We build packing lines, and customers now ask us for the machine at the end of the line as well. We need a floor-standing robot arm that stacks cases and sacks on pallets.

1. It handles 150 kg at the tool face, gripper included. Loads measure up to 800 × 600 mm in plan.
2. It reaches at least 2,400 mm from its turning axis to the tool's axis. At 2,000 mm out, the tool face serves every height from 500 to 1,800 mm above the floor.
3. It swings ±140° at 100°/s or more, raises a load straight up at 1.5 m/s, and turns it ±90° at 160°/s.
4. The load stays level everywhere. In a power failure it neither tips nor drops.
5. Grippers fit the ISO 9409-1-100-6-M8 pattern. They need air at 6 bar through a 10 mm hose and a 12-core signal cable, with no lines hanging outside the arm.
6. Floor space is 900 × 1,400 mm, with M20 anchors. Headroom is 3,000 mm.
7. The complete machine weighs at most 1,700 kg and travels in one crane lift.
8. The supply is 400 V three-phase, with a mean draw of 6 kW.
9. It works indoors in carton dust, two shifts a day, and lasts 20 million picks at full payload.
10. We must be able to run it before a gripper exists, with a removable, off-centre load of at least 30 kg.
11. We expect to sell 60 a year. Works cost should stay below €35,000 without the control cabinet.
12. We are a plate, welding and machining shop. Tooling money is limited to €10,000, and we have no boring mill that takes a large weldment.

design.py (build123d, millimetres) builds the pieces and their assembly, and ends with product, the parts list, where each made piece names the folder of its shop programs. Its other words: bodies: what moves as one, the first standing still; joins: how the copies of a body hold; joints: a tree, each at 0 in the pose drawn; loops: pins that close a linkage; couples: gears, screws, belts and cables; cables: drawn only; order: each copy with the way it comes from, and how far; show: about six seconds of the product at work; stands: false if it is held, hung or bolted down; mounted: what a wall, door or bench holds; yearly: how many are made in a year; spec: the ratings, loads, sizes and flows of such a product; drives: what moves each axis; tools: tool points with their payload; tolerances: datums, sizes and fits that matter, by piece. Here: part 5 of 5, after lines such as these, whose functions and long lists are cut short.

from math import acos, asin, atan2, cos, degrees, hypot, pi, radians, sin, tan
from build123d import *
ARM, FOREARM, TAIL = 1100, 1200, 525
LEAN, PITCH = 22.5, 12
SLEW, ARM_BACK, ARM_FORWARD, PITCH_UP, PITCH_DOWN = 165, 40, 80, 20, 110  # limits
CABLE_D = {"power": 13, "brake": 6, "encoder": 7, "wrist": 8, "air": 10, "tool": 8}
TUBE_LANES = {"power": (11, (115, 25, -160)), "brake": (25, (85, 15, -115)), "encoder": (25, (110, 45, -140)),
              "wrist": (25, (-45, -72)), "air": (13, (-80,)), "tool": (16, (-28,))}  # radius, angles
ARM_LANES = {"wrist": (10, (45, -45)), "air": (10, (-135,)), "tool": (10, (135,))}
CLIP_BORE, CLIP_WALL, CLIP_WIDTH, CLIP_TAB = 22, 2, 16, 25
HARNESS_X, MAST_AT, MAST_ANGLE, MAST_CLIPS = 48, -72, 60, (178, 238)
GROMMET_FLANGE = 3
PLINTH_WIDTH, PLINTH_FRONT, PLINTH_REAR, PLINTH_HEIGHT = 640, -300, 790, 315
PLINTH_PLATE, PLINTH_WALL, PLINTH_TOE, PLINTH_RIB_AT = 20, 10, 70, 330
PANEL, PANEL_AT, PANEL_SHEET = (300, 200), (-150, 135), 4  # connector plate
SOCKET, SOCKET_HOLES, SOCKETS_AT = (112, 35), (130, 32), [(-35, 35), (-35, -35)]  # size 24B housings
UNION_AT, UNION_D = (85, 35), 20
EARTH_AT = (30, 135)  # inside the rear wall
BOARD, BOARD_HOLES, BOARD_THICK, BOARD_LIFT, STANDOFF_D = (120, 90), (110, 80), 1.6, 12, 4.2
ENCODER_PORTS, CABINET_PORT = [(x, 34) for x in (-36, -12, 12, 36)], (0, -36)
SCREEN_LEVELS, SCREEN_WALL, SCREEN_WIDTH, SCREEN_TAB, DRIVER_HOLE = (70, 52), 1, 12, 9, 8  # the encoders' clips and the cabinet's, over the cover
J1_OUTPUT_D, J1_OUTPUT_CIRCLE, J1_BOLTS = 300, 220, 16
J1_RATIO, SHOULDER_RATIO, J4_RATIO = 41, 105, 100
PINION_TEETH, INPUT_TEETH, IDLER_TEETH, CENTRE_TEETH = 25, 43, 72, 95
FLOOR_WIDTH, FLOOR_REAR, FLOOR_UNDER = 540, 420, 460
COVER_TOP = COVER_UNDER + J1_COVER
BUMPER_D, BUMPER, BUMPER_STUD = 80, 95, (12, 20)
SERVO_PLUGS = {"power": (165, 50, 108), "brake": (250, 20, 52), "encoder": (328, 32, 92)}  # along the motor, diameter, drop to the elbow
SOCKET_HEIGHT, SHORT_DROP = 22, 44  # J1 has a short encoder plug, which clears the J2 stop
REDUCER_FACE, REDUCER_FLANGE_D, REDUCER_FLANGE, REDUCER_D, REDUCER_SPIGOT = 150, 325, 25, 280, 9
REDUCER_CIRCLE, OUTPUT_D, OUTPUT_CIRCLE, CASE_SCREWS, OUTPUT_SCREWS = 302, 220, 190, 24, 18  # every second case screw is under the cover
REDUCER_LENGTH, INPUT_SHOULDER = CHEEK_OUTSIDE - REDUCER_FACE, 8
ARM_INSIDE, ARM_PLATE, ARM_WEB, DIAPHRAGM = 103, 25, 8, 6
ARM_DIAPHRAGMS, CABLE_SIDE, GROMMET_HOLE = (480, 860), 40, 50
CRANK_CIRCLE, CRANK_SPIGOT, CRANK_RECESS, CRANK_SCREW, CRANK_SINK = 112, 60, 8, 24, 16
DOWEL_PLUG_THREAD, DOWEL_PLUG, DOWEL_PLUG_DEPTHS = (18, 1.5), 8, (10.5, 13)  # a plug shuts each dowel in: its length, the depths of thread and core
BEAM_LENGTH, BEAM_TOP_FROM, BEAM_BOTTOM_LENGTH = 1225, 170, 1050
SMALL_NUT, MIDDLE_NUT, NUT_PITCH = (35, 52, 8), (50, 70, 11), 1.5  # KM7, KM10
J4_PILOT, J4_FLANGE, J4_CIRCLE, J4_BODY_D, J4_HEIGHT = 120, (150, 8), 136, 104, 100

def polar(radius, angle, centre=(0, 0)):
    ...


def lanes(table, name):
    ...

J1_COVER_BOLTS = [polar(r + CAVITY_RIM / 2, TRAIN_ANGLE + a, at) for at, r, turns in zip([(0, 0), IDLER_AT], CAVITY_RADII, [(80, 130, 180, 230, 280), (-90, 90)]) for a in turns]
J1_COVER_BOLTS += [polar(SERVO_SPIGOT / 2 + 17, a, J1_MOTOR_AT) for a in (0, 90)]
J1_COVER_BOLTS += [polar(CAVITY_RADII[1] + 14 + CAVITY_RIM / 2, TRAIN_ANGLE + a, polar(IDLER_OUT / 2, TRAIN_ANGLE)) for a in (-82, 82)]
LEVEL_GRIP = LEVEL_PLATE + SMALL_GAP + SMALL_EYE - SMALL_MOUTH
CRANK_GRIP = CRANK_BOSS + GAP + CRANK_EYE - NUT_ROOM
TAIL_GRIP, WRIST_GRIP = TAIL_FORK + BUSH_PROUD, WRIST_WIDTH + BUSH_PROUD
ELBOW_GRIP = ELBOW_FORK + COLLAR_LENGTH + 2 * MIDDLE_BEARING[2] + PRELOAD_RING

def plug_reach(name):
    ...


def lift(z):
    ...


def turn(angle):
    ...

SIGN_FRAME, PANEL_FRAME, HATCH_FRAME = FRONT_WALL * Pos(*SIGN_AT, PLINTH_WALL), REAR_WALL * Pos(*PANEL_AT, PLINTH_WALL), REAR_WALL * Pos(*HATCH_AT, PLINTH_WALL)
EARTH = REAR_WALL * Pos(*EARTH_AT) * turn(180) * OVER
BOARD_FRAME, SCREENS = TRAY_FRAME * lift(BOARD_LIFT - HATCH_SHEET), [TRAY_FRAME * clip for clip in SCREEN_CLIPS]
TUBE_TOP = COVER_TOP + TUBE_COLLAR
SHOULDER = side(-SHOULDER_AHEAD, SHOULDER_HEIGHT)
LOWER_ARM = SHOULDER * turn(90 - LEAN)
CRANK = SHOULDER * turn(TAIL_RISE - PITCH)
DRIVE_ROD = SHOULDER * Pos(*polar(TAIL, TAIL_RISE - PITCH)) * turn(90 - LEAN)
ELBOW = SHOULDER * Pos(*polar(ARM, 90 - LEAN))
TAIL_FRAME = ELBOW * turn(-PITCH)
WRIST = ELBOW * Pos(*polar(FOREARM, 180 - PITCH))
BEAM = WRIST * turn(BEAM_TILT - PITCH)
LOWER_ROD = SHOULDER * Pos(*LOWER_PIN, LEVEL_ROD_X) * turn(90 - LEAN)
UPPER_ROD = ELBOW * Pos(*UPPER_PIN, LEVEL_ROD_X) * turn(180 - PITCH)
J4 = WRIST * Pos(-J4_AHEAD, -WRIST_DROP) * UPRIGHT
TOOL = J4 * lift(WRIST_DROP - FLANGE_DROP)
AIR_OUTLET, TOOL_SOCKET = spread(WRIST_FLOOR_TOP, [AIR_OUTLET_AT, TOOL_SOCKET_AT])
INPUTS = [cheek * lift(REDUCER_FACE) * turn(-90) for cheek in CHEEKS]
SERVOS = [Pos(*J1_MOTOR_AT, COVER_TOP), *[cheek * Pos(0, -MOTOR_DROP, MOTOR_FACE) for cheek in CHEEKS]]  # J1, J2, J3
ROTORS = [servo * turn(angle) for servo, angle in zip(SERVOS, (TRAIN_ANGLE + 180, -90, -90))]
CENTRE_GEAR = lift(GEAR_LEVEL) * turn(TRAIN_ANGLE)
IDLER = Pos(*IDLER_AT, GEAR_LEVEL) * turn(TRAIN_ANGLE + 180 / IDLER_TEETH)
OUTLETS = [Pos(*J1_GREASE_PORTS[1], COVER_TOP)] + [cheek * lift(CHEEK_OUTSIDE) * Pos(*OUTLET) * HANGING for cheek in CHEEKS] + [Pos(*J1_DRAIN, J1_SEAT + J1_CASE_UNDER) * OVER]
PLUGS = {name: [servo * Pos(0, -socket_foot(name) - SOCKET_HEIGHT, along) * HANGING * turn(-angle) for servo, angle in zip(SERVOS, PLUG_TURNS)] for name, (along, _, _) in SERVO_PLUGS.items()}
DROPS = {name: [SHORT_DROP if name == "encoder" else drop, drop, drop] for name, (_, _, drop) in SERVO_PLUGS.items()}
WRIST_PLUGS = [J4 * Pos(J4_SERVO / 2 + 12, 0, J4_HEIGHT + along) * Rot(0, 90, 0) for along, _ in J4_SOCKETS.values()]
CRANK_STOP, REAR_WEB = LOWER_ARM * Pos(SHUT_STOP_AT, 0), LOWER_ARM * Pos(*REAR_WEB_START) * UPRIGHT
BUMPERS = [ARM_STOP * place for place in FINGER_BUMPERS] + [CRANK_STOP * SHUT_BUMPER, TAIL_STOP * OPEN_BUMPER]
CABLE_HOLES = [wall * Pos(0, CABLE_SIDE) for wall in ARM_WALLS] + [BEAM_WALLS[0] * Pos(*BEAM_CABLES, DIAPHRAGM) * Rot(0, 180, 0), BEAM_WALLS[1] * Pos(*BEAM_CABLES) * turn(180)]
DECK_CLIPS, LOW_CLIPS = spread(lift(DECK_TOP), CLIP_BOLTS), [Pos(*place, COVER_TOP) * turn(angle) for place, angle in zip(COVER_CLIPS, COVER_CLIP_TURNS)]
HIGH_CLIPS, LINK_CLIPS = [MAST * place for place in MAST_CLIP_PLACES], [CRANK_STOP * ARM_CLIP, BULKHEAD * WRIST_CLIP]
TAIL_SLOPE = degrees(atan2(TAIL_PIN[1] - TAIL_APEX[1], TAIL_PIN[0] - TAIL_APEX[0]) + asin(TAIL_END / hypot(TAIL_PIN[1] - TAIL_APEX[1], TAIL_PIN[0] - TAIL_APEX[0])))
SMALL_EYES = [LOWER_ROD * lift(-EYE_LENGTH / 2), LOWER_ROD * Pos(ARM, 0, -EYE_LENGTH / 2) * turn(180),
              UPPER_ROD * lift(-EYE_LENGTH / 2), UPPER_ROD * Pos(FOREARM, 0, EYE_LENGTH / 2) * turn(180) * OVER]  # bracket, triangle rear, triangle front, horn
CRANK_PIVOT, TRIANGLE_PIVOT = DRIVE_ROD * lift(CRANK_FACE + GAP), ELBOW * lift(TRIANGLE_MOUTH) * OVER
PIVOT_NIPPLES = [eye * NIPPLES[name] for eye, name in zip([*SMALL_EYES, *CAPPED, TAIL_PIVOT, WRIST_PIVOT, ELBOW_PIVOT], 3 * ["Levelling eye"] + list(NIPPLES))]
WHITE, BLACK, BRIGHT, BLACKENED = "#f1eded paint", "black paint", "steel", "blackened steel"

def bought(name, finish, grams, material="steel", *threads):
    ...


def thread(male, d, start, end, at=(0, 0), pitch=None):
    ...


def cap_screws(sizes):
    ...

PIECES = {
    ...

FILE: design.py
    "Dowel plug, thread lock": bought("headless socket plug M18 x 1.5 x 8", "zinc steel", 13, "steel", thread(True, DOWEL_PLUG_THREAD[0], 0, -DOWEL_PLUG, pitch=DOWEL_PLUG_THREAD[1])),
    # Cap screws are class 12.9; at the reducers and the crank M12 is drawn to 125 N m, M16 to 300 and M24 to 1100. With friction 0.15 a shoulder reducer's case
    # then holds 32000 N m and its output 29000, over the 24500 of a collision. The crank holds 13700 on its faced pad, over the drive's peak;
    # its six hardened dowels would take the whole collision alone, at 320 MPa in shear.
    "Crank screw": bought("cap screw ISO 4762 M24 x 60, class 12.9", BLACKENED, 350, "steel", thread(True, CRANK_SCREW, 0, -60)),
    "End screw, thread lock": {"bought": "ISO10642 M8x20", "finish": BLACKENED}, "Bulkhead screw": {"bought": "ISO10642 M8x35", "finish": "zinc flake steel"},
    **cap_screws({"Plate screw": "M6x12", "Socket screw": "M4x8", "Earth screw": "M6x12", "Board screw": "M3x6", "Base screw": "M20x60", "Turret reducer screw": "M16x45",
                  "Turret screw": "M16x55", "Centre gear screw, thread lock": "M6x25", "Turret cover screw": "M8x25", "Arm hub screw, thread lock": "M16x150", "Crank hub screw, thread lock": "M16x120",
                  "Reducer case screw, thread lock": "M12x30", "Slew stop screw": "M16x55", "Tray screw": "M4x6", "Harness screw, thread lock": "M8x16",
                  "Retainer screw": "M8x30", "Clip screw": "M8x16", "Triangle screw": "M8x25", "Wrist drive screw": "M6x20", "Flange screw": "M8x45", "Tool screw": "M8x25"}),
    **{name: {"bought": f"ISO4762 {size}", "finish": "zinc flake steel"} for name, size in
       {"Motor screw, thread lock": "M12x35", "Shoulder reducer screw": "M12x90", "Wrist floor screw": "M8x30", "Weight screw": "M10x30"}.items()},
}


for name, nut, grip in (("Levelling pin", SMALL_NUT, LEVEL_GRIP), ("Crank pin", MIDDLE_NUT, CRANK_GRIP), ("Tail pin", MIDDLE_NUT, TAIL_GRIP),
                        ("Wrist pin", MIDDLE_NUT, WRIST_GRIP), ("Elbow shaft", MIDDLE_NUT, ELBOW_GRIP)):
    PIECES[name]["threads"] = [thread(True, nut[0], grip - 1, grip + nut[2] + 1, pitch=NUT_PITCH)]


def run(name, first, last=None):
    """The copies first to last, or the first so many."""
    return [f"{name}-{k}" for k in (range(first, last + 1) if last else range(1, first + 1))]


def nth(k, *names):
    return [f"{name}-{k}" for name in names]


def pair(k, name):
    """The two bearing rings or seals of the k-th eye."""
    return run(name, 2 * k - 1, 2 * k)


END_SCREW, CASE_SCREW, HARNESS_SCREW = "End screw, thread lock", "Reducer case screw, thread lock", "Harness screw, thread lock"
MOTOR_PARTS = ("Servo motor housing", "Servo motor brake", "Servo motor encoder")


def plugs(k):
    return nth(k, "Power plug", "Brake plug") + ["Turret encoder plug-1" if k == 1 else f"Encoder plug-{k - 1}"]


def rod_pin(k):
    return nth(k, "Levelling pin", "Rod seal sleeve", "Rod preload ring", "Rod locknut") + pair(k, "Rod bearing cone")


def rod_eye(k):
    return nth(k, "Levelling eye", "Rod seal", "Rod end cap") + pair(k, "Rod bearing cup")


def shaft_end(k):
    return nth(k, "End washer", END_SCREW)


BODIES = {
    "base": ["Plinth foot-1"],
    "turret": nth(1, "Turret reducer output", "Turret deck", "Turret gear case", "Slew stop dog", "Levelling bracket", "Arm stop", "Arm stop bracket", "Crank bumper", "Idler pin", "Idler washer",
                  "Turret O-ring", "Turret gear cover", "Cable tube", "Tube grommet", "Harness mast")
    + [c for k in (1, 2) for c in nth(k, "Side skirt", "End skirt", "Cheek web", "Cheek drum", "Eye boss", "Slew bumper", "Cover dowel", "Idler bearing inner ring",
                                      "Shoulder reducer case", "Shoulder gear cover", "Hub seal", "Bumper", "Clip screw")]
    + [c for k in (1, 2, 3) for c in nth(k, *MOTOR_PARTS, "Motor O-ring", "Grease nipple", "Drain plug", "Lifting eye bolt") + plugs(k)] + run("Cable clip", 6) + run(HARNESS_SCREW, 6)
    + run("Cheek rib", 4) + run("Cheek shelf", 4) + run("Turret screw", J1_BOLTS) + run("Turret cover screw", len(J1_COVER_BOLTS)) + run("Motor screw, thread lock", 12)
    + run("Reducer O-ring", 4) + run("Shoulder reducer screw", CASE_SCREWS) + run(CASE_SCREW, CASE_SCREWS) + nth(6, END_SCREW) + rod_pin(1),
    "centre gear": nth(1, "Turret reducer input", "Centre gear", "Tube seal") + run("Centre gear screw, thread lock", 8),
    "idler": ["Idler gear-1"] + run("Idler bearing outer ring", 2),
    **{f"J{k} rotor": nth(k, "Servo motor rotor", "Motor pinion", "Key") + shaft_end(k) for k in (1, 2, 3)},
    **{f"J{k + 1} input": nth(k, "Shoulder reducer input", "Input gear") + shaft_end(k + 3) for k in (1, 2)},
    "lower arm": nth(1, "Shoulder reducer output", "Hub dowel", "Arm hub", "Lower arm right side", "Lower arm left side", "Lower arm front web", "Lower arm rear web", "Lower diaphragm", "Upper diaphragm",
                     "Heel doubler", "Arm striker", "Elbow stop", "Crank stop", "Root bearing outer ring", "Root bearing retainer", "Elbow shaft", "Elbow seal sleeve", "Elbow spacer", "Elbow bush", "Elbow collar")
    + [c for k in (1, 2) for c in nth(k, "Lower arm doubler", "Grommet", "Elbow bearing cone")]
    + run("Arm hub screw, thread lock", OUTPUT_SCREWS) + run("Retainer screw", 12) + ["Bumper-3", "Cable clip-7", "Clip screw-3"] + pair(2, "Pivot bearing cone") + nth(2, "Pivot preload ring", "Pivot locknut"),
    "crank": nth(2, "Shoulder reducer output", "Hub dowel") + nth(1, "Crank hub", "Root bearing inner ring", "Root sleeve", "Crank", "Crank pin", "Pivot seal sleeve", "Pivot preload ring", "Pivot locknut")
    + run("Crank hub screw, thread lock", OUTPUT_SCREWS) + run("Crank dowel", 6) + run("Dowel plug, thread lock", 6) + run("Crank screw", 6) + pair(1, "Pivot bearing cone"),
    "drive rod": nth(1, "Drive rod", "Crank eye", "Tail eye", "Pivot seal", "Pivot end cap", "Pivot circlip") + pair(1, "Pivot bearing cup") + pair(3, "Pivot bearing cup") + pair(2, "Pivot seal")
    + ["Pivot nipple-5", "Pivot nipple-7"],
    "forearm": nth(1, "Forearm top", "Forearm bottom", "Tail plate", "Left tail plate", "Tail top", "Tail stop", "Elbow hub", "Wrist hub", "Tail pin", "Tail spacer", "Tail bush")
    + [c for k in (1, 2) for c in nth(k, "Forearm side", "Forearm diaphragm", "Elbow bearing cup", "Elbow seal")]
    + run("Grommet", 3, 4) + pair(4, "Pivot bearing cup") + pair(3, "Pivot seal") + pair(3, "Pivot bearing cone") + ["Pivot seal sleeve-2", "Pivot locknut-3", "Bumper-4"] + run("Pivot nipple", 8, 9),
    "triangle": nth(1, "Elbow triangle", "Triangle hub") + run("Triangle screw", 6) + pair(2, "Pivot bearing cup") + nth(2, "Pivot seal", "Pivot end cap", "Pivot circlip") + ["Pivot nipple-6"] + rod_pin(2) + rod_pin(3),
    "lower rod": ["Lower levelling rod-1"] + rod_eye(1) + rod_eye(2) + pair(1, "Pivot nipple") + pair(1, "Rod circlip"),
    "upper rod": ["Upper levelling rod-1"] + rod_eye(3) + rod_eye(4) + pair(2, "Pivot nipple") + pair(2, "Rod circlip"),
    "wrist": nth(1, "Wrist side", "Wrist horn", "Wrist bulkhead", "Wrist floor", "Wrist reducer case", "Wrist motor housing", "Wrist motor brake", "Wrist motor encoder",
                 "Wrist pin", "Wrist spacer", "Wrist bush", "Air outlet", "Tool socket", "Wrist plug", "Wrist encoder plug")
    + run("Wrist floor screw", 8) + run("Wrist dowel", 4) + run("Bulkhead screw", 5) + run("Wrist drive screw", 12) + pair(4, "Pivot bearing cone")
    + ["Pivot seal sleeve-3", "Pivot locknut-4", "Cable clip-8", "Clip screw-4"] + rod_pin(4),
    "J4 rotor": nth(1, "Wrist motor rotor", "Wrist reducer input"),
    "flange": nth(1, "Wrist reducer output", "Output dowel", "Tool flange", "Flange dowel", "Weight plate", "Test weight") + run("Flange screw", 6) + run("Tool screw", 6) + run("Weight screw", 4),
}


def joined(how, host, *others):
    return [[other, host, how] for other in others]


PLINTH_WALLS, SKIRTS = nth(1, "Plinth front", "Plinth rear", "Plinth rib") + run("Plinth side", 2), run("Side skirt", 2) + run("End skirt", 2)
ARM_INNERS = nth(1, "Lower arm front web", "Lower arm rear web", "Lower diaphragm", "Upper diaphragm")
BEAM_INNERS = nth(1, "Forearm top", "Forearm bottom", "Elbow hub", "Wrist hub") + run("Forearm diaphragm", 2)
PIVOT_EYES = ["Crank eye-1", "Triangle hub-1", "Tail eye-1", "Wrist hub-1"]

# All welds are MAG: fillets, and bevelled seams of full depth at the stops and at the upper levelling rod's eyes. The gear case is also welded to the deck all round the inside of the cavity, which makes it grease-tight.
# Each weldment is stress-relieved and then milled from outside, lying on blocks under its far side and drawn down by studs through both sides.
# Where a shaft runs through both ends, at elbow, tail and wrist, the seats are then ground in line in one holding.
# The shoulder needs no line boring: its reducers are centred on each other by dial gauge, and the root bearing's retainer floats until its screws are drawn up
# The J1 gear cover, both faces of the arm hub and the reducer's side of the crank hub are laid in hardening flange sealant; the film isn't drawn
# Screws whose holes open into the grease are sealed by their thread lock.
JOINS = joined("weld", "Plinth foot-1", *PLINTH_WALLS) + joined("weld", "Plinth top-1", *PLINTH_WALLS)
JOINS += joined("weld", "Base ring-1", "Base shell-1", "Slew stop holder-1") + joined("weld", "Base shell-1", "Slew stop holder-1")
JOINS += joined("weld", "Turret deck-1", "Turret gear case-1", *SKIRTS, *run("Cheek web", 2), *run("Cheek rib", 4))
JOINS += joined("weld", "Turret gear case-1", "Slew stop dog-1", *run("Side skirt", 2))
JOINS += [["Levelling bracket-1", "Cheek rib-3", "weld"]] + joined("weld", "Arm stop bracket-1", "Cheek rib-2", "Cheek drum-1", "Arm stop-1")
JOINS += joined("weld", "Lower arm right side-1", "Heel doubler-1", "Arm striker-1") + joined("weld", "Lower arm rear web-1", "Elbow stop-1")
JOINS += joined("weld", "Drive rod-1", "Crank eye-1", "Tail eye-1")
JOINS += joined("weld", "Lower levelling rod-1", *run("Levelling eye", 2)) + joined("weld", "Upper levelling rod-1", *run("Levelling eye", 3, 4))
for k, plate, tail in zip((1, 2), nth(1, "Lower arm right side", "Lower arm left side"), nth(1, "Tail plate", "Left tail plate")):
    JOINS += joined("weld", f"Cheek web-{k}", *pair(k, "Cheek rib"), *pair(k, "Cheek shelf")) + joined("weld", f"Cheek drum-{k}", *nth(k, "Cheek web", "Eye boss"), *pair(k, "Cheek rib"))
    JOINS += joined("weld", plate, *ARM_INNERS, "Elbow stop-1", "Crank stop-1", f"Lower arm doubler-{k}")
    JOINS += joined("weld", f"Forearm side-{k}", *BEAM_INNERS) + joined("weld", tail, f"Forearm side-{k}", "Elbow hub-1", "Tail top-1", "Tail stop-1")
    JOINS += [[*nth(k, "Hub seal", "Cheek drum"), "press"], [f"Idler bearing outer ring-{k}", "Idler gear-1", "press"]] + joined("press", "Elbow hub-1", *nth(k, "Elbow bearing cup", "Elbow seal"))
for k, eye in enumerate(PIVOT_EYES, 1):
    JOINS += joined("press", eye, *pair(k, "Pivot bearing cup"), *(nth(k, "Pivot seal", "Pivot end cap") if k < 3 else pair(k - 1, "Pivot seal")))
    JOINS += joined("press", *rod_eye(k)) + joined("snap", f"Levelling eye-{k}", f"Rod circlip-{k}") + joined("snap", eye, *run("Pivot circlip", 2)[k - 1:k])
JOINS += [[plug, f"Servo motor housing-{k}", "press"] for k in (1, 2, 3) for plug in plugs(k)] + joined("press", "Wrist motor housing-1", "Wrist plug-1", "Wrist encoder plug-1")
JOINS += [["Idler pin-1", "Turret gear case-1", "press"], ["Cable tube-1", "Turret gear cover-1", "press"], ["Tube seal-1", "Centre gear-1", "press"], ["Flange dowel-1", "Tool flange-1", "press"]]
JOINS += joined("press", "Turret deck-1", *run("Cover dowel", 2)) + joined("press", "Cable tube-1", "Tube grommet-1")
JOINS += [[*nth(k, "Hub dowel", "Shoulder reducer output"), "press"] for k in (1, 2)] + [["Base dowel-1", "Plinth top-1", "press"], ["Output dowel-1", "Tool flange-1", "press"]]
JOINS += joined("press", "Wrist floor-1", *run("Wrist dowel", 4))
JOINS += joined("press", "Crank hub-1", "Root bearing inner ring-1", *run("Crank dowel", 6)) + joined("press", "Battery cover-1", *run("Board standoff", 4))
JOINS += [[grommet, wall, "snap"] for grommet, wall in zip(run("Grommet", 4), nth(1, "Lower diaphragm", "Upper diaphragm") + run("Forearm diaphragm", 2))] + joined("snap", "Plinth rib-1", "Plinth grommet-1")


def at(frame, *point):
    return [round(c, 3) for c in (frame * Pos(*point)).position]


def way(frame, *vector):
    return [round(c, 6) for c in ((frame * Pos(*vector)).position - frame.position)]


RIGHT, LEFT, REAR, FRONT, ABOVE, BELOW = [1, 0, 0], [-1, 0, 0], [0, 1, 0], [0, -1, 0], [0, 0, 1], [0, 0, -1]
WORLD = Location()


def hinge(name, on, moves, frame, axis=RIGHT, **more):
    return {"name": name, "type": "hinge", "on": on, "moves": moves, "at": at(frame, 0, 0, 0), "axis": axis, **more}


JOINTS = [
    hinge("J1", "base", "turret", lift(FLOOR_UNDER), ABOVE, range=[-SLEW, SLEW]),
    hinge("J2", "turret", "lower arm", SHOULDER, range=[LEAN - ARM_BACK, LEAN + ARM_FORWARD], after={"J3": PITCH + (ARM_FORWARD - ARM_BACK) / 2}),
    hinge("J3", "turret", "crank", SHOULDER * lift(-REDUCER_FACE), range=[PITCH - PITCH_UP, PITCH + PITCH_DOWN], after={"J2": LEAN + (PITCH_DOWN - PITCH_UP) / 2}),
    hinge("elbow", "lower arm", "forearm", ELBOW),
    hinge("crank pin", "crank", "drive rod", DRIVE_ROD),
    hinge("triangle pivot", "lower arm", "triangle", TRIANGLE_PIVOT),
    hinge("lower rod pin", "turret", "lower rod", LOWER_ROD),
    hinge("upper rod pin", "triangle", "upper rod", UPPER_ROD),
    hinge("wrist pivot", "forearm", "wrist", WRIST),
    hinge("J4", "wrist", "flange", J4, ABOVE, range=[-180, 180]),
    hinge("centre gear", "turret", "centre gear", CENTRE_GEAR, ABOVE),
    hinge("idler", "turret", "idler", IDLER, ABOVE),
    *[hinge(f"J{k} rotor", "turret", f"J{k} rotor", servo, RIGHT if k > 1 else ABOVE) for k, servo in enumerate(SERVOS, 1)],
    *[hinge(f"J{k} input", "turret", f"J{k} input", shaft * lift(REDUCER_LENGTH / 2)) for k, shaft in enumerate(INPUTS, 2)],
    hinge("J4 rotor", "wrist", "J4 rotor", J4 * lift(J4_HEIGHT), ABOVE),
]
LOOPS = [{"between": ["drive rod", "forearm"], "at": at(DRIVE_ROD, ARM, 0), "axis": RIGHT},
         {"between": ["lower rod", "triangle"], "at": at(LOWER_ROD, ARM, 0), "axis": RIGHT},
         {"between": ["upper rod", "wrist"], "at": at(UPPER_ROD, FOREARM, 0), "axis": RIGHT}]


def couple(follows, drive, ratio, between, **more):
    return {"follows": follows, "drive": drive, "ratio": ratio, "between": between, **more}


COUPLES = [couple("centre gear", "J1", J1_RATIO, nth(1, "Turret reducer input", "Turret reducer output"), unit=True),
           couple("idler", "centre gear", -CENTRE_TEETH / IDLER_TEETH, nth(1, "Idler gear", "Centre gear")),
           couple("J1 rotor", "idler", -IDLER_TEETH / PINION_TEETH, nth(1, "Motor pinion", "Idler gear")),
           couple("J4 rotor", "J4", J4_RATIO, nth(1, "Wrist reducer input", "Wrist reducer output"), unit=True)]
for k in (2, 3):
    COUPLES += [couple(f"J{k} input", f"J{k}", SHOULDER_RATIO, nth(k - 1, "Shoulder reducer input", "Shoulder reducer output"), unit=True),
                couple(f"J{k} rotor", f"J{k} input", -INPUT_TEETH / PINION_TEETH, [f"Motor pinion-{k}", f"Input gear-{k - 1}"])]

# Rated and peak torques are the reducers', and the servo drives limit the current to those peaks. With 80% efficiency the motors give 5980 N m lasting at J1, 6930 at J2 and J3.
# Within the elbow's limits, weight and payload ask up to about 4700 N m of J2, 68% of its motor's, and under 2700 N m of J3.
DRIVES = [{"joint": f"J{k}", "by": nth(k, "Servo motor housing", "Servo motor rotor"), "rated": rated, "peak": peak, "speed": speed, "brake": True}
          for k, (rated, peak, speed) in enumerate([(3900, 9800, 115), (4900, 12000, 99), (4900, 12000, 99)], 1)]
DRIVES += [{"joint": "J4", "by": nth(1, "Wrist motor housing", "Wrist motor rotor"), "rated": 280, "peak": 800, "speed": 180, "brake": True}]


# ---------------------------------------------------------------- order of assembly
def put(copies, heading=None, travel=60, then=None):
    step = {"put": [copies] if isinstance(copies, str) else copies}
    if then:
        return {**step, "path": [[c * travel for c in heading], then]}
    return {**step, "from": heading, "travel": travel} if heading else step


def one_by_one(copies, heading, travel=60):
    return [put(copy, heading, travel) for copy in copies]


def group(name, *steps):
    return {"group": name, "steps": list(steps)}


def against(heading):
    return [-c for c in heading]


def filled(bearing, k, near, spacer, length):
    """Both bearings of an eye and the ring between them; near points to the pin's head."""
    first, second = [nth(n, f"{bearing} cone", f"{bearing} cup") for n in (2 * k - 1, 2 * k)]
    return [put(first, near, 60), put(spacer, against(near), length), put(second, against(near), 60)]


def nipples(*numbers):
    return [put(f"Pivot nipple-{k}", way(PIVOT_NIPPLES[k - 1], 0, 0, 1), 10) for k in numbers]


def rod_group(name, tube, frame, *eyes):
    steps = [put(tube), put(f"Levelling eye-{eyes[0]}", way(frame, -1, 0)), put(f"Levelling eye-{eyes[1]}", way(frame, 1, 0)), *nipples(*eyes)]
    for k in eyes:
        near = way(SMALL_EYES[k - 1], 0, 0, -1)
        steps += filled("Rod bearing", k, near, f"Rod preload ring-{k}", 60) + [put(f"Rod seal-{k}", near, 20), put(f"Rod seal sleeve-{k}", near, 30)]
    return group(name, *steps)


def pinned(k):
    near = way(SMALL_EYES[k - 1], 0, 0, -1)
    return [put(f"Levelling pin-{k}", near, 90), put(f"Rod locknut-{k}", against(near), 30), put(f"Rod end cap-{k}", against(near), 20), put(f"Rod circlip-{k}", against(near), 12)]


def geared(k, gear, out):
    """Gear, end washer and screw on a shaft that points out."""
    return [put(gear, out), put(f"End washer-{k}", out, 20), put(f"{END_SCREW}-{k}", out, 30)]


def motor_steps(k):
    back = way(SERVOS[k - 1], 0, 0, 1)
    return [group(f"J{k} motor", put(nth(k, *MOTOR_PARTS, "Servo motor rotor")), put(f"Key-{k}", way(ROTORS[k - 1], 1, 0), 12), *geared(k, f"Motor pinion-{k}", against(back))),
            put(f"Motor O-ring-{k}", back, 20), put(f"@J{k} motor", back, 80), put(run("Motor screw, thread lock", 4 * k - 3, 4 * k), back, 40),
            put(plugs(k), way(SERVOS[k - 1], 0, -1), 14, [-130, 0, 0] if k == 1 else None), put(f"Grease nipple-{k}", ABOVE, 15), put(f"Drain plug-{k}", way(OUTLETS[k - 1], 0, 0, 1), 15)]


def clipped(clip, screw, place):
    return one_by_one([clip, screw], way(place, 0, 0, 1), 30)


def reducer_group(k, out, *more):
    return group(f"J{k + 1} reducer", put(nth(k, "Shoulder reducer case", "Shoulder reducer output", "Shoulder reducer input")),
                 put(f"Reducer O-ring-{2 * k - 1}", against(out), 100), put(f"Reducer O-ring-{2 * k}", out, 50), *geared(k + 3, f"Input gear-{k}", out),
                 put(f"Hub dowel-{k}", against(out), 15), *more)


def case_screws(name, k):
    """Those of the right (1) or left (2) reducer."""
    return run(name, (k - 1) * CASE_SCREWS // 2 + 1, k * CASE_SCREWS // 2)


ARM_UP, ARM_AHEAD = way(LOWER_ARM, 1, 0), way(LOWER_ARM, 0, 1)
OUT_OF_ROOT = way(LOWER_ARM, 0, -320)
ORDER = [
    put("Plinth foot-1"), *one_by_one(PLINTH_WALLS + ["Plinth top-1"], ABOVE, 320),
    put("Plinth grommet-1", REAR, 20), put("Sign plate-1", FRONT, 20), put(run("Plate screw", 4), FRONT, 20),
    group("connector plate", put("Connector plate-1"), put(nth(1, "Power socket", "Signal socket", "Air union"), REAR, 30), put(run("Socket screw", 8), REAR, 15), put("Union nut-1", FRONT, 30)),
    *[{"put": [copy], "path": [[0, -30, 0], [EARTH_AT[0] - PANEL_AT[0], 0, 0], [0, 100, 0]]} for copy in nth(1, "Earth lock washer", "Earth lug", "Earth screw")],
    group("screen tray", put("Screen tray-1"), *[step for k, clip in enumerate(run("Small screen clip", 3) + run("Large screen clip", 2)) for step in clipped(clip, f"Tray screw-{k + 3}", SCREENS[k])]),
    group("battery cover", put("Battery cover-1"), put(run("Board standoff", 4), REAR, 15), put("@screen tray", FRONT, 20), put(run("Tray screw", 2), REAR, 15),
          put("Encoder battery board-1", FRONT, 10, [130, 0, 0]), put(run("Board screw", 4), FRONT, 15)),
    put("@connector plate", REAR), put("@battery cover", REAR, 100), put(run("Plate screw", 5, 12), REAR, 20),

    group("base", put("Base ring-1"), put("Base shell-1", ABOVE), put("Slew stop holder-1", REAR),
          put(nth(1, "Turret reducer case", "Turret reducer output", "Turret reducer input"), ABOVE, 160), put(run("Turret reducer screw", J1_BOLTS), BELOW, 70),
          put("Drain plug-4", BELOW, 15), put("Slew stop lug-1", REAR, 120), put(run("Slew stop screw", 2), REAR, 70)),
    put("@base", ABOVE), put(run("Base screw", 8) + ["Base dowel-1"], ABOVE, 160),

    group("turret", put("Turret deck-1"), *one_by_one(["Turret gear case-1", "Slew stop dog-1"] + SKIRTS, BELOW, 100),
          put(run("Cheek web", 2), ABOVE), put(nth(1, "Cheek shelf") + nth(4, "Cheek shelf"), LEFT, 50), put(run("Cheek shelf", 2, 3), RIGHT, 50),
          put(run("Cheek rib", 4), ABOVE, 360), put("Cheek drum-1", RIGHT, 140), put("Cheek drum-2", LEFT, 140), put(run("Eye boss", 2), ABOVE, 30),
          put("Levelling bracket-1", REAR), put("Arm stop bracket-1", REAR, 120), put("Arm stop-1", LEFT, 30),
          put(run("Lifting eye bolt", 3), ABOVE, 40), put("Slew bumper-1", RIGHT, 20), put("Slew bumper-2", LEFT, 20), put("Idler pin-1", ABOVE, 90), put("Turret O-ring-1", BELOW, 20)),
    put("@turret", ABOVE, 100), put(run("Turret screw", J1_BOLTS), ABOVE, 110),
    put("Centre gear-1", ABOVE), put(run("Centre gear screw, thread lock", 8) + ["Tube seal-1"], ABOVE, 40),
    group("idler", put("Idler gear-1"), *[put(nth(k, "Idler bearing inner ring", "Idler bearing outer ring"), BELOW, 30) for k in (2, 1)]),
    put("@idler", ABOVE), put("Idler washer-1", ABOVE, 20), put(f"{END_SCREW}-6", ABOVE, 30),
    group("gear cover", put("Turret gear cover-1"), put("Cable tube-1", ABOVE, 240)),
    put("@gear cover", ABOVE, 215, [200, 600, 0]), put(run("Turret cover screw", len(J1_COVER_BOLTS)) + run("Cover dowel", 2) + ["Tube grommet-1"], ABOVE, 120, [0, 600, 0]), *motor_steps(1),
    *[put(copy, ABOVE, 30, [s * 100, 0, 0]) for k, s in ((1, 1), (2, -1)) for copy in nth(k, "Cable clip", "Clip screw")],
    *[step for k in (1, 2) for step in clipped(f"Cable clip-{k + 2}", f"{HARNESS_SCREW}-{k}", LOW_CLIPS[k - 1])],
    group("mast", put("Harness mast-1"), *[step for k in (1, 2) for step in clipped(f"Cable clip-{k + 4}", f"{HARNESS_SCREW}-{k + 2}", HIGH_CLIPS[k - 1])]),
    put("@mast", ABOVE, 30), put(run(HARNESS_SCREW, 5, 6), ABOVE, 30), *[put(f"Bumper-{k}", way(BUMPERS[k - 1], 0, 0, 1), 25) for k in (1, 2)], put("Crank bumper-1", ABOVE, 25),

    put("Hub seal-1", RIGHT, 140), put("Hub seal-2", LEFT, 140),
    group("lower arm", put("Lower arm left side-1"), *one_by_one(ARM_INNERS[2:] + ARM_INNERS[:2] + nth(1, "Elbow stop", "Crank stop", "Lower arm right side"), RIGHT, 220),
          put(nth(1, "Lower arm doubler", "Heel doubler", "Arm striker"), RIGHT, 30), put("Lower arm doubler-2", LEFT, 30),
          put("Grommet-1", against(ARM_UP), 20), put("Grommet-2", ARM_UP, 20), put("Bumper-3", way(BUMPERS[2], 0, 0, 1), 25), *clipped("Cable clip-7", "Clip screw-3", LINK_CLIPS[0]),
          put("Root bearing retainer-1", RIGHT, 30, OUT_OF_ROOT), put(run("Retainer screw", 12), RIGHT, 40, OUT_OF_ROOT)),
    # The arm hangs in the crane while the J3 reducer, built up on the bench, enters it and is screwed fast; the crank follows through the open root, and its screws through the right drum.
    # The retainer's screws are left loose until both reducers are fast and the arm has been swung; the crank is turned to reach them all.
    reducer_group(2, LEFT, put("Crank hub-1", RIGHT, 30), put(run("Crank hub screw, thread lock", OUTPUT_SCREWS), LEFT, 140),
                  put(nth(1, "Root bearing inner ring", "Root bearing outer ring"), RIGHT, 70), put("Root sleeve-1", RIGHT, 50)),
    put("@lower arm", ARM_AHEAD, 520), put("@J3 reducer", LEFT, 280), put(case_screws(CASE_SCREW, 2), LEFT),
    put("Crank-1", RIGHT, 10, way(CRANK, 320, 60)), put(run("Crank screw", 6) + run("Crank dowel", 6), RIGHT), put(run("Dowel plug, thread lock", 6), RIGHT, 15),
    reducer_group(1, RIGHT, put("Arm hub-1", LEFT, 30)), put("@J2 reducer", RIGHT, 180), put(case_screws(CASE_SCREW, 1), RIGHT), put(run("Arm hub screw, thread lock", OUTPUT_SCREWS), RIGHT, 170),
    put("Shoulder gear cover-1", RIGHT), put(case_screws("Shoulder reducer screw", 1), RIGHT, 110), *motor_steps(2),
    put("Shoulder gear cover-2", LEFT), put(case_screws("Shoulder reducer screw", 2), LEFT, 110), *motor_steps(3),

    group("forearm", put("Forearm side-2"), *one_by_one(BEAM_INNERS[4:] + BEAM_INNERS[:2] + ["Forearm side-1"] + BEAM_INNERS[2:4] + ["Tail plate-1"], RIGHT, 200),
          put("Tail stop-1", LEFT, 20), put("Left tail plate-1", LEFT, 40), put("Tail top-1", way(TAIL_FRAME * turn(TAIL_SLOPE), 0, 1), 40), put("Grommet-3", way(BEAM, -1, 0), 20), put("Grommet-4", way(BEAM, 1, 0), 20),
          put("Bumper-4", way(BUMPERS[3], 0, 0, 1), 25), *nipples(8, 9), *filled("Elbow bearing", 1, RIGHT, "Elbow spacer-1", 170), *filled("Pivot bearing", 4, RIGHT, "Wrist spacer-1", 130),
          put(["Elbow seal-1", "Pivot seal-5"], RIGHT, 20), put(["Elbow seal-2", "Pivot seal-6"], LEFT, 20), put(["Elbow seal sleeve-1", "Pivot seal sleeve-3"], RIGHT, 30)),
    put("@forearm", ARM_UP, 260), put("Elbow bush-1", LEFT, 80), put("Elbow shaft-1", RIGHT, 400), put("Elbow collar-1", LEFT, 90),
    group("drive rod", put("Drive rod-1"), put("Crank eye-1", against(ARM_UP)), put("Tail eye-1", ARM_UP), *nipples(5, 7),
          *filled("Pivot bearing", 1, LEFT, "Pivot preload ring-1", 60), *filled("Pivot bearing", 3, RIGHT, "Tail spacer-1", 110),
          put(["Pivot seal-1", "Pivot seal-4"], LEFT, 20), put("Pivot seal-3", RIGHT, 20), put("Pivot seal sleeve-1", LEFT, 30), put("Pivot seal sleeve-2", RIGHT, 30)),
    put("@drive rod", way(CRANK, 1, 0), 160), put("Crank pin-1", LEFT, 110), put("Pivot locknut-1", RIGHT, 30), put("Pivot end cap-1", RIGHT, 20), put("Pivot circlip-1", RIGHT, 12),
    put("Tail bush-1", LEFT, 40), put("Tail pin-1", RIGHT, 200), put("Pivot locknut-3", LEFT, 20),

    group("wrist", put("Wrist floor-1"), put(nth(1, "Wrist reducer case", "Wrist reducer output", "Wrist reducer input"), ABOVE, 40), put(run("Wrist drive screw", 8) + nth(1, "Air outlet", "Tool socket"), ABOVE, 30),
          put(nth(1, "Wrist motor housing", "Wrist motor rotor", "Wrist motor brake", "Wrist motor encoder"), ABOVE, 45), put(run("Wrist drive screw", 9, 12), ABOVE, 30),
          put(nth(1, "Wrist plug", "Wrist encoder plug"), REAR, 15), put(nth(1, "Wrist side", "Wrist horn"), ABOVE, 30), put(run("Wrist floor screw", 8) + run("Wrist dowel", 4), BELOW, 45),
          put("Wrist bulkhead-1", ABOVE, 220), put(run("Bulkhead screw", 3), RIGHT, 45), put(run("Bulkhead screw", 4, 5), LEFT, 45), *clipped("Cable clip-8", "Clip screw-4", LINK_CLIPS[1])),
    put("@wrist", FRONT, 160), put("Wrist bush-1", LEFT, 45), put("Wrist pin-1", RIGHT, 220), put("Pivot locknut-4", LEFT, 20),

    rod_group("upper rod", "Upper levelling rod-1", UPPER_ROD, 3, 4),
    group("triangle", put("Elbow triangle-1"), put("Triangle hub-1", LEFT, 50), put(run("Triangle screw", 6), LEFT, 35), *nipples(6),
          *filled("Pivot bearing", 2, RIGHT, "Pivot preload ring-2", 60), put("Pivot seal-2", RIGHT, 20), put("@upper rod", RIGHT, 30), *pinned(3)),
    put("@triangle", LEFT, 100), put("Pivot locknut-2", LEFT, 30), put("Pivot end cap-2", LEFT, 20), put("Pivot circlip-2", LEFT, 12), *pinned(4),
    rod_group("lower rod", "Lower levelling rod-1", LOWER_ROD, 1, 2), put("@lower rod", against(ARM_AHEAD), 120), *pinned(1), *pinned(2),

    # Both dowels are pressed into the tool flange on the bench, with an anvil behind it, so no pressing force passes the wrist's bearings.
    group("tool flange", put("Tool flange-1"), put("Output dowel-1", ABOVE, 20), put("Flange dowel-1", BELOW, 20)),
    put("@tool flange", BELOW, 20), put(run("Flange screw", 6), BELOW),
    group("weight", put("Test weight-1"), put("Weight plate-1", ABOVE, 20), put(run("Weight screw", 4), ABOVE, 40)),
    put("@weight", BELOW, 30), put(run("Tool screw", 6), BELOW, 35),
]


# ---------------------------------------------------------------- cables
def via(body, frame, point, heading):
    return [body, at(frame, *point), way(frame, *Vector(heading).normalized())]


def cable(d, *points, finish="black rubber"):
    return {"d": d, "finish": finish, "through": list(points)}


def from_socket(k, pole):
    return via("base", PANEL_FRAME * Pos(*SOCKETS_AT[k]), (14 * pole, 0, PANEL_SHEET - 16), BELOW)


def from_board(k):
    """From the k-th plug through its screen clip."""
    port, d = [*ENCODER_PORTS, CABINET_PORT][k], CABLE_D["encoder" if k < 3 else "wrist"]
    return [via("base", BOARD_FRAME, (*port, BOARD_THICK), ABOVE), *[via("base", SCREENS[k], (s * SCREEN_WIDTH / 2, -SCREEN_TAB, SCREEN_WALL + d / 2), RIGHT) for s in (-1, 1)]]


def from_battery_cover(k):
    """The loop lets the cover be drawn out and turned over when the cells are changed."""
    return [*from_board(k), via("base", WORLD, (-225 - 12 * k, 540, 40), FRONT)]


def backward(points):
    return [[*point[:2], against(point[2])] for point in points[::-1]]


def through_clip(body, clip, lane, heading):
    """lane: off the middle of the loop, toward the screw and away from the plate; heading: 1 or -1, along the clip's X."""
    y, z = lane[0] - CLIP_TAB, lane[1] + CLIP_WALL + CLIP_BORE / 2
    return [via(body, clip, (heading * s * CLIP_WIDTH / 2, y, z), (heading, 0, 0)) for s in (-1, 1)]


def up_the_tube(lane):
    """Through the plinth's rib and up the hollow of J1. Between these two grommets the cables twist by 240 degrees a metre; they are rated for 360."""
    x, y = lane
    return [via("base", WORLD, (x, PLINTH_RIB_AT + 30, PLINTH_HEIGHT / 2 + y), FRONT), via("base", WORLD, (x, PLINTH_RIB_AT - 30, PLINTH_HEIGHT / 2 + y), FRONT),
            via("base", WORLD, (x, y, PLINTH_HEIGHT - 20), ABOVE),
            via("turret", WORLD, (x, y, TUBE_TOP + GROMMET_FLANGE), ABOVE)]


def into_plug(name, k):
    return via("turret", PLUGS[name][k], (plug_reach(name), 0, DROPS[name][k] - SOCKET_HEIGHT), LEFT)


def to_motor(name, k):
    """The J1 cables rise beside their motor. The others are clipped down to the gear cover under heel and crank, and go round the back of their cheek."""
    over_cover = [via("turret", lift(COVER_TOP), *point) for point in ARCHES[name][k]]
    if k == 0:
        return [*over_cover, into_plug(name, k)]
    s, lane = 1 if k == 1 else -1, IN_CLIP[name]
    past_rib = [via("turret", lift(COVER_TOP + 2) * Pos(x, y) * turn(angle), (0, lane[0], lane[1] + CLIP_WALL + CLIP_BORE / 2), LEFT) for x, y, angle in PAST_RIB if k == 2]
    return [*over_cover, *through_clip("turret", LOW_CLIPS[k - 1], lane, s), *past_rib, *through_clip("turret", DECK_CLIPS[k - 1], lane, s), into_plug(name, k)]


def to_wrist(name, lane):
    """Up the mast, across the shoulder axis, up the lower arm, round the elbow hub, along the forearm, and in a loop beside the J4 motor to the clip on the bulkhead.

    The bows are the joints' slack. That at the wrist, 620 long, keeps a radius of 60 or more through the whole swing."""
    (a, b), share = lane, (CLIP_BORE - CABLE_D[name]) / 2 / hypot(*lane)
    p, q = share * a, share * b
    walls = [via("lower arm" if k < 2 else "forearm", CABLE_HOLES[k], (a, b, DIAPHRAGM / 2), ABOVE) for k in (0, 1, 3, 2)]
    loop = [via("wrist", WRIST, (*polar(p, angle + 90, (x, y)), z + q), (*polar(1, angle), aside)) for x, y, z, angle, aside in WRIST_LOOP]
    return [*[point for clip in HIGH_CLIPS for point in through_clip("turret", clip, (q, -p), 1)], via("lower arm", LOWER_ARM, (66, 14 + p, HARNESS_X + q), RIGHT),
            *through_clip("lower arm", LINK_CLIPS[0], (-q, -p), -1), via("lower arm", CRANK_STOP, (BUMPER_D / 2, p - 28, HARNESS_X + q), RIGHT), *walls[:2],
            via("lower arm", LOWER_ARM, (ARM - 150, a - 50, CABLE_SIDE + b), (1, -1, 0)), via("forearm", BEAM, (BEAM_LENGTH + 130 - a, -90, 30 + b), (-0.3, 1, 0)),
            via("forearm", BEAM, (BEAM_LENGTH - 10, 15 - a, 28 + b), LEFT), *walls[2:], *loop, *through_clip("wrist", LINK_CLIPS[1], (q, p), -1)]


def in_wrist(*points):
    return [via("wrist", WRIST, point, heading) for point, heading in points]


IN_CLIP, PAST_RIB = {"power": (-4, 0), "brake": (5.5, -3.7), "encoder": (6, 3.2)}, [(-62, -156, 0), (-108, -122, -65), (-146, -22, -55)]
ARCHES = {"power": [[((28, 26, 82), (6, 3, 8))], [((23, 7, 43), (7, 1, 7)), ((55, 11, 56), (10, 1, 0))], [((-5, -25, 49), (3, -8, 5)), ((11, -64, 51), (3, -8, -4))]],
          "brake": [[((60, 80, 115), (4, 4, 10))], [((33, 11, 30), (8, 3, 6)), ((70, 19, 30), (9, 3, -3))], [((-9, -32, 30), (1, -8, 6)), ((-7, -86, 17), (-3, -8, -5))]],
          "encoder": [[((60, 105, 115), (4, 4, 10))], [((28, 21, 33), (7, 3, 6)), ((70, 29, 37), (10, 0, -1))], [((-18, -27, 33), (1, -8, 6)), ((-14, -78, 28), (3, -8, -5))]]}  # of J1, J2 and J3
WRIST_LOOP = [(55, 64, -34, 156, -0.08), (-100, 108, -50, 180, -0.12), (-220, 20, -62, 270, 0)]
WRIST_POWER, WRIST_SIGNAL, HOSE, TOOL_LINE = [up_the_tube(low) + to_wrist(name, high) for name in ARM_LANES for low, high in zip(lanes(TUBE_LANES, name), lanes(ARM_LANES, name))]
CABLES = []
for name in SERVO_PLUGS:
    for k, lane in enumerate(lanes(TUBE_LANES, name)):
        start = from_battery_cover(k) if name == "encoder" else [from_socket(0 if name == "power" else 1, k - 3)]
        CABLES.append(cable(CABLE_D[name], *start, *up_the_tube(lane), *to_motor(name, k)))
CABLES += [cable(CABLE_D["wrist"], from_socket(0, 1), *WRIST_POWER, *in_wrist(((-104, -41, -51), (1, 1, 0.5)), ((-93, -8, -33), (0, 1, 0.6))), via("wrist", WRIST_PLUGS[0], (0, 0, 22), BELOW)),
           cable(CABLE_D["wrist"], *from_battery_cover(3), *WRIST_SIGNAL, *in_wrist(((-80, 8, -42), (0, 1, 0.6))), via("wrist", WRIST_PLUGS[1], (0, 0, 22), BELOW)),
           cable(CABLE_D["air"], via("base", PANEL_FRAME, (*UNION_AT, PANEL_SHEET - 24), BELOW), *HOSE, *in_wrist(((-102, -74, -66), (1, -1, 0))), via("wrist", AIR_OUTLET, (0, 0, 24), BELOW),
                 finish="blue plastic"),
           cable(CABLE_D["tool"], from_socket(1, 0.5), *TOOL_LINE, *in_wrist(((-102, -76, -51), (1, -1.2, 0.5))), via("wrist", TOOL_SOCKET, (0, 0, 24), BELOW)),
           cable(8, from_socket(1, 2), via("base", PANEL_FRAME, (150, -80, -190), RIGHT), *backward(from_board(4))),
           cable(4, from_socket(0, 3.6), via("base", EARTH, (115, -5, 50), LEFT), via("base", EARTH, (55, 0, 20), (-1, 0, -0.8)), via("base", EARTH, (17, 0, 4), LEFT), finish="green plastic")]

product = {
    "name": "Four-axis palletizing industrial robot arm",
    "yearly": 60,
    "pieces": PIECES,
    "bodies": BODIES,
    "joins": JOINS,
    "joints": JOINTS,
    "loops": LOOPS,
    "couples": COUPLES,
    "drives": DRIVES,
    # The payload counts from the bare flange: the test weight and its plate, 38 kg, are part of it and come off for a gripper.
    "tools": [{"on": "Tool flange-1", "at": at(TOOL, 0, 0, 0), "payload_kg": 150}],
    # The controller stands in a cabinet of its own; its stop button drops the drives' contactor and the brake supply.
    # 400 V 3-phase from four servo drives, by the power socket: J1, J2 and J3 26 A rated and 52 A peak each, in 4 x 4 mm2 (d 13) to the power plugs;
    #   J4 2.5 A rated and 7.5 A peak, in 4 x 0.5 mm2 (d 8) to the wrist plug.
    # 24 V 4 A from the drives' brake outputs: J1, J2 and J3 1.1 A each, by the signal socket, in two cores of 4 x 0.5 mm2 (d 6) to the brake plugs; J4 0.5 A, in a pair of its motor cable.
    # 24 V 10 mA from each drive's thermal input through its motor's protector: in the other two cores of the brake cables, and in a second pair of the J4 motor cable.
    # 24 V 1.5 A for the gripper, with four valve outputs and five sensor inputs of the controller: by the signal socket, in 12 x 0.34 mm2 (d 8) to the tool socket in the wrist.
    # 5 V 0.6 A and four RS-485 pairs from the drives' encoder inputs, by the signal socket and a d 8 cable to the encoder battery board, and on in 3 shielded pairs (d 7, to the wrist d 8) to each encoder plug.
    #   The board's plugs latch. The screens pass it by the screen tray, and are earthed at the cabinet through the signal socket's shield.
    # 3.6 V 0.2 mA from two lithium cells on that board, in the encoder cables: it keeps the turn counts while the robot is off.
    # Earth: 6 mm2 from the power socket to the earth screw in the plinth, and a core of each motor cable. Air at 6 bar: a 10 mm hose from the union to the outlet in the wrist.
    "cables": CABLES,
    "order": ORDER,
    "show": [{"move": {"J1": -45, "J2": 62, "J3": 55, "J4": 45}, "seconds": 1.4}, {"move": {"J2": 30, "J3": 15}, "seconds": 0.8},
             {"move": {"J1": 125, "J4": -140}, "seconds": 1.8}, {"move": {"J2": 72, "J3": 48}, "seconds": 0.8}, {"move": {"J1": 0, "J2": 0, "J3": 0, "J4": 0}, "seconds": 1.5}],
    "tolerances": {"together": [["Crank", "Crank hub"], ["Base ring", "Plinth top"], ["Wrist floor", "Wrist side"], ["Wrist floor", "Wrist horn"]]},
    "stands": False,
    "mounted": ["Plinth foot-1"],  # on eight M20 floor anchors, which come with the site
    # The mass is an estimate: 1020 kg for the robot, 240 kg for the plinth and 40 kg for the test weight.
    # So is the power, which is the mean of a hard cycle; the four motors add up to 23.5 kW.
    "spec": {"grams": 1300000, "volts": 400, "watts": 6000, "mates": [["Tool flange-1", "PCD 100"]]},
}
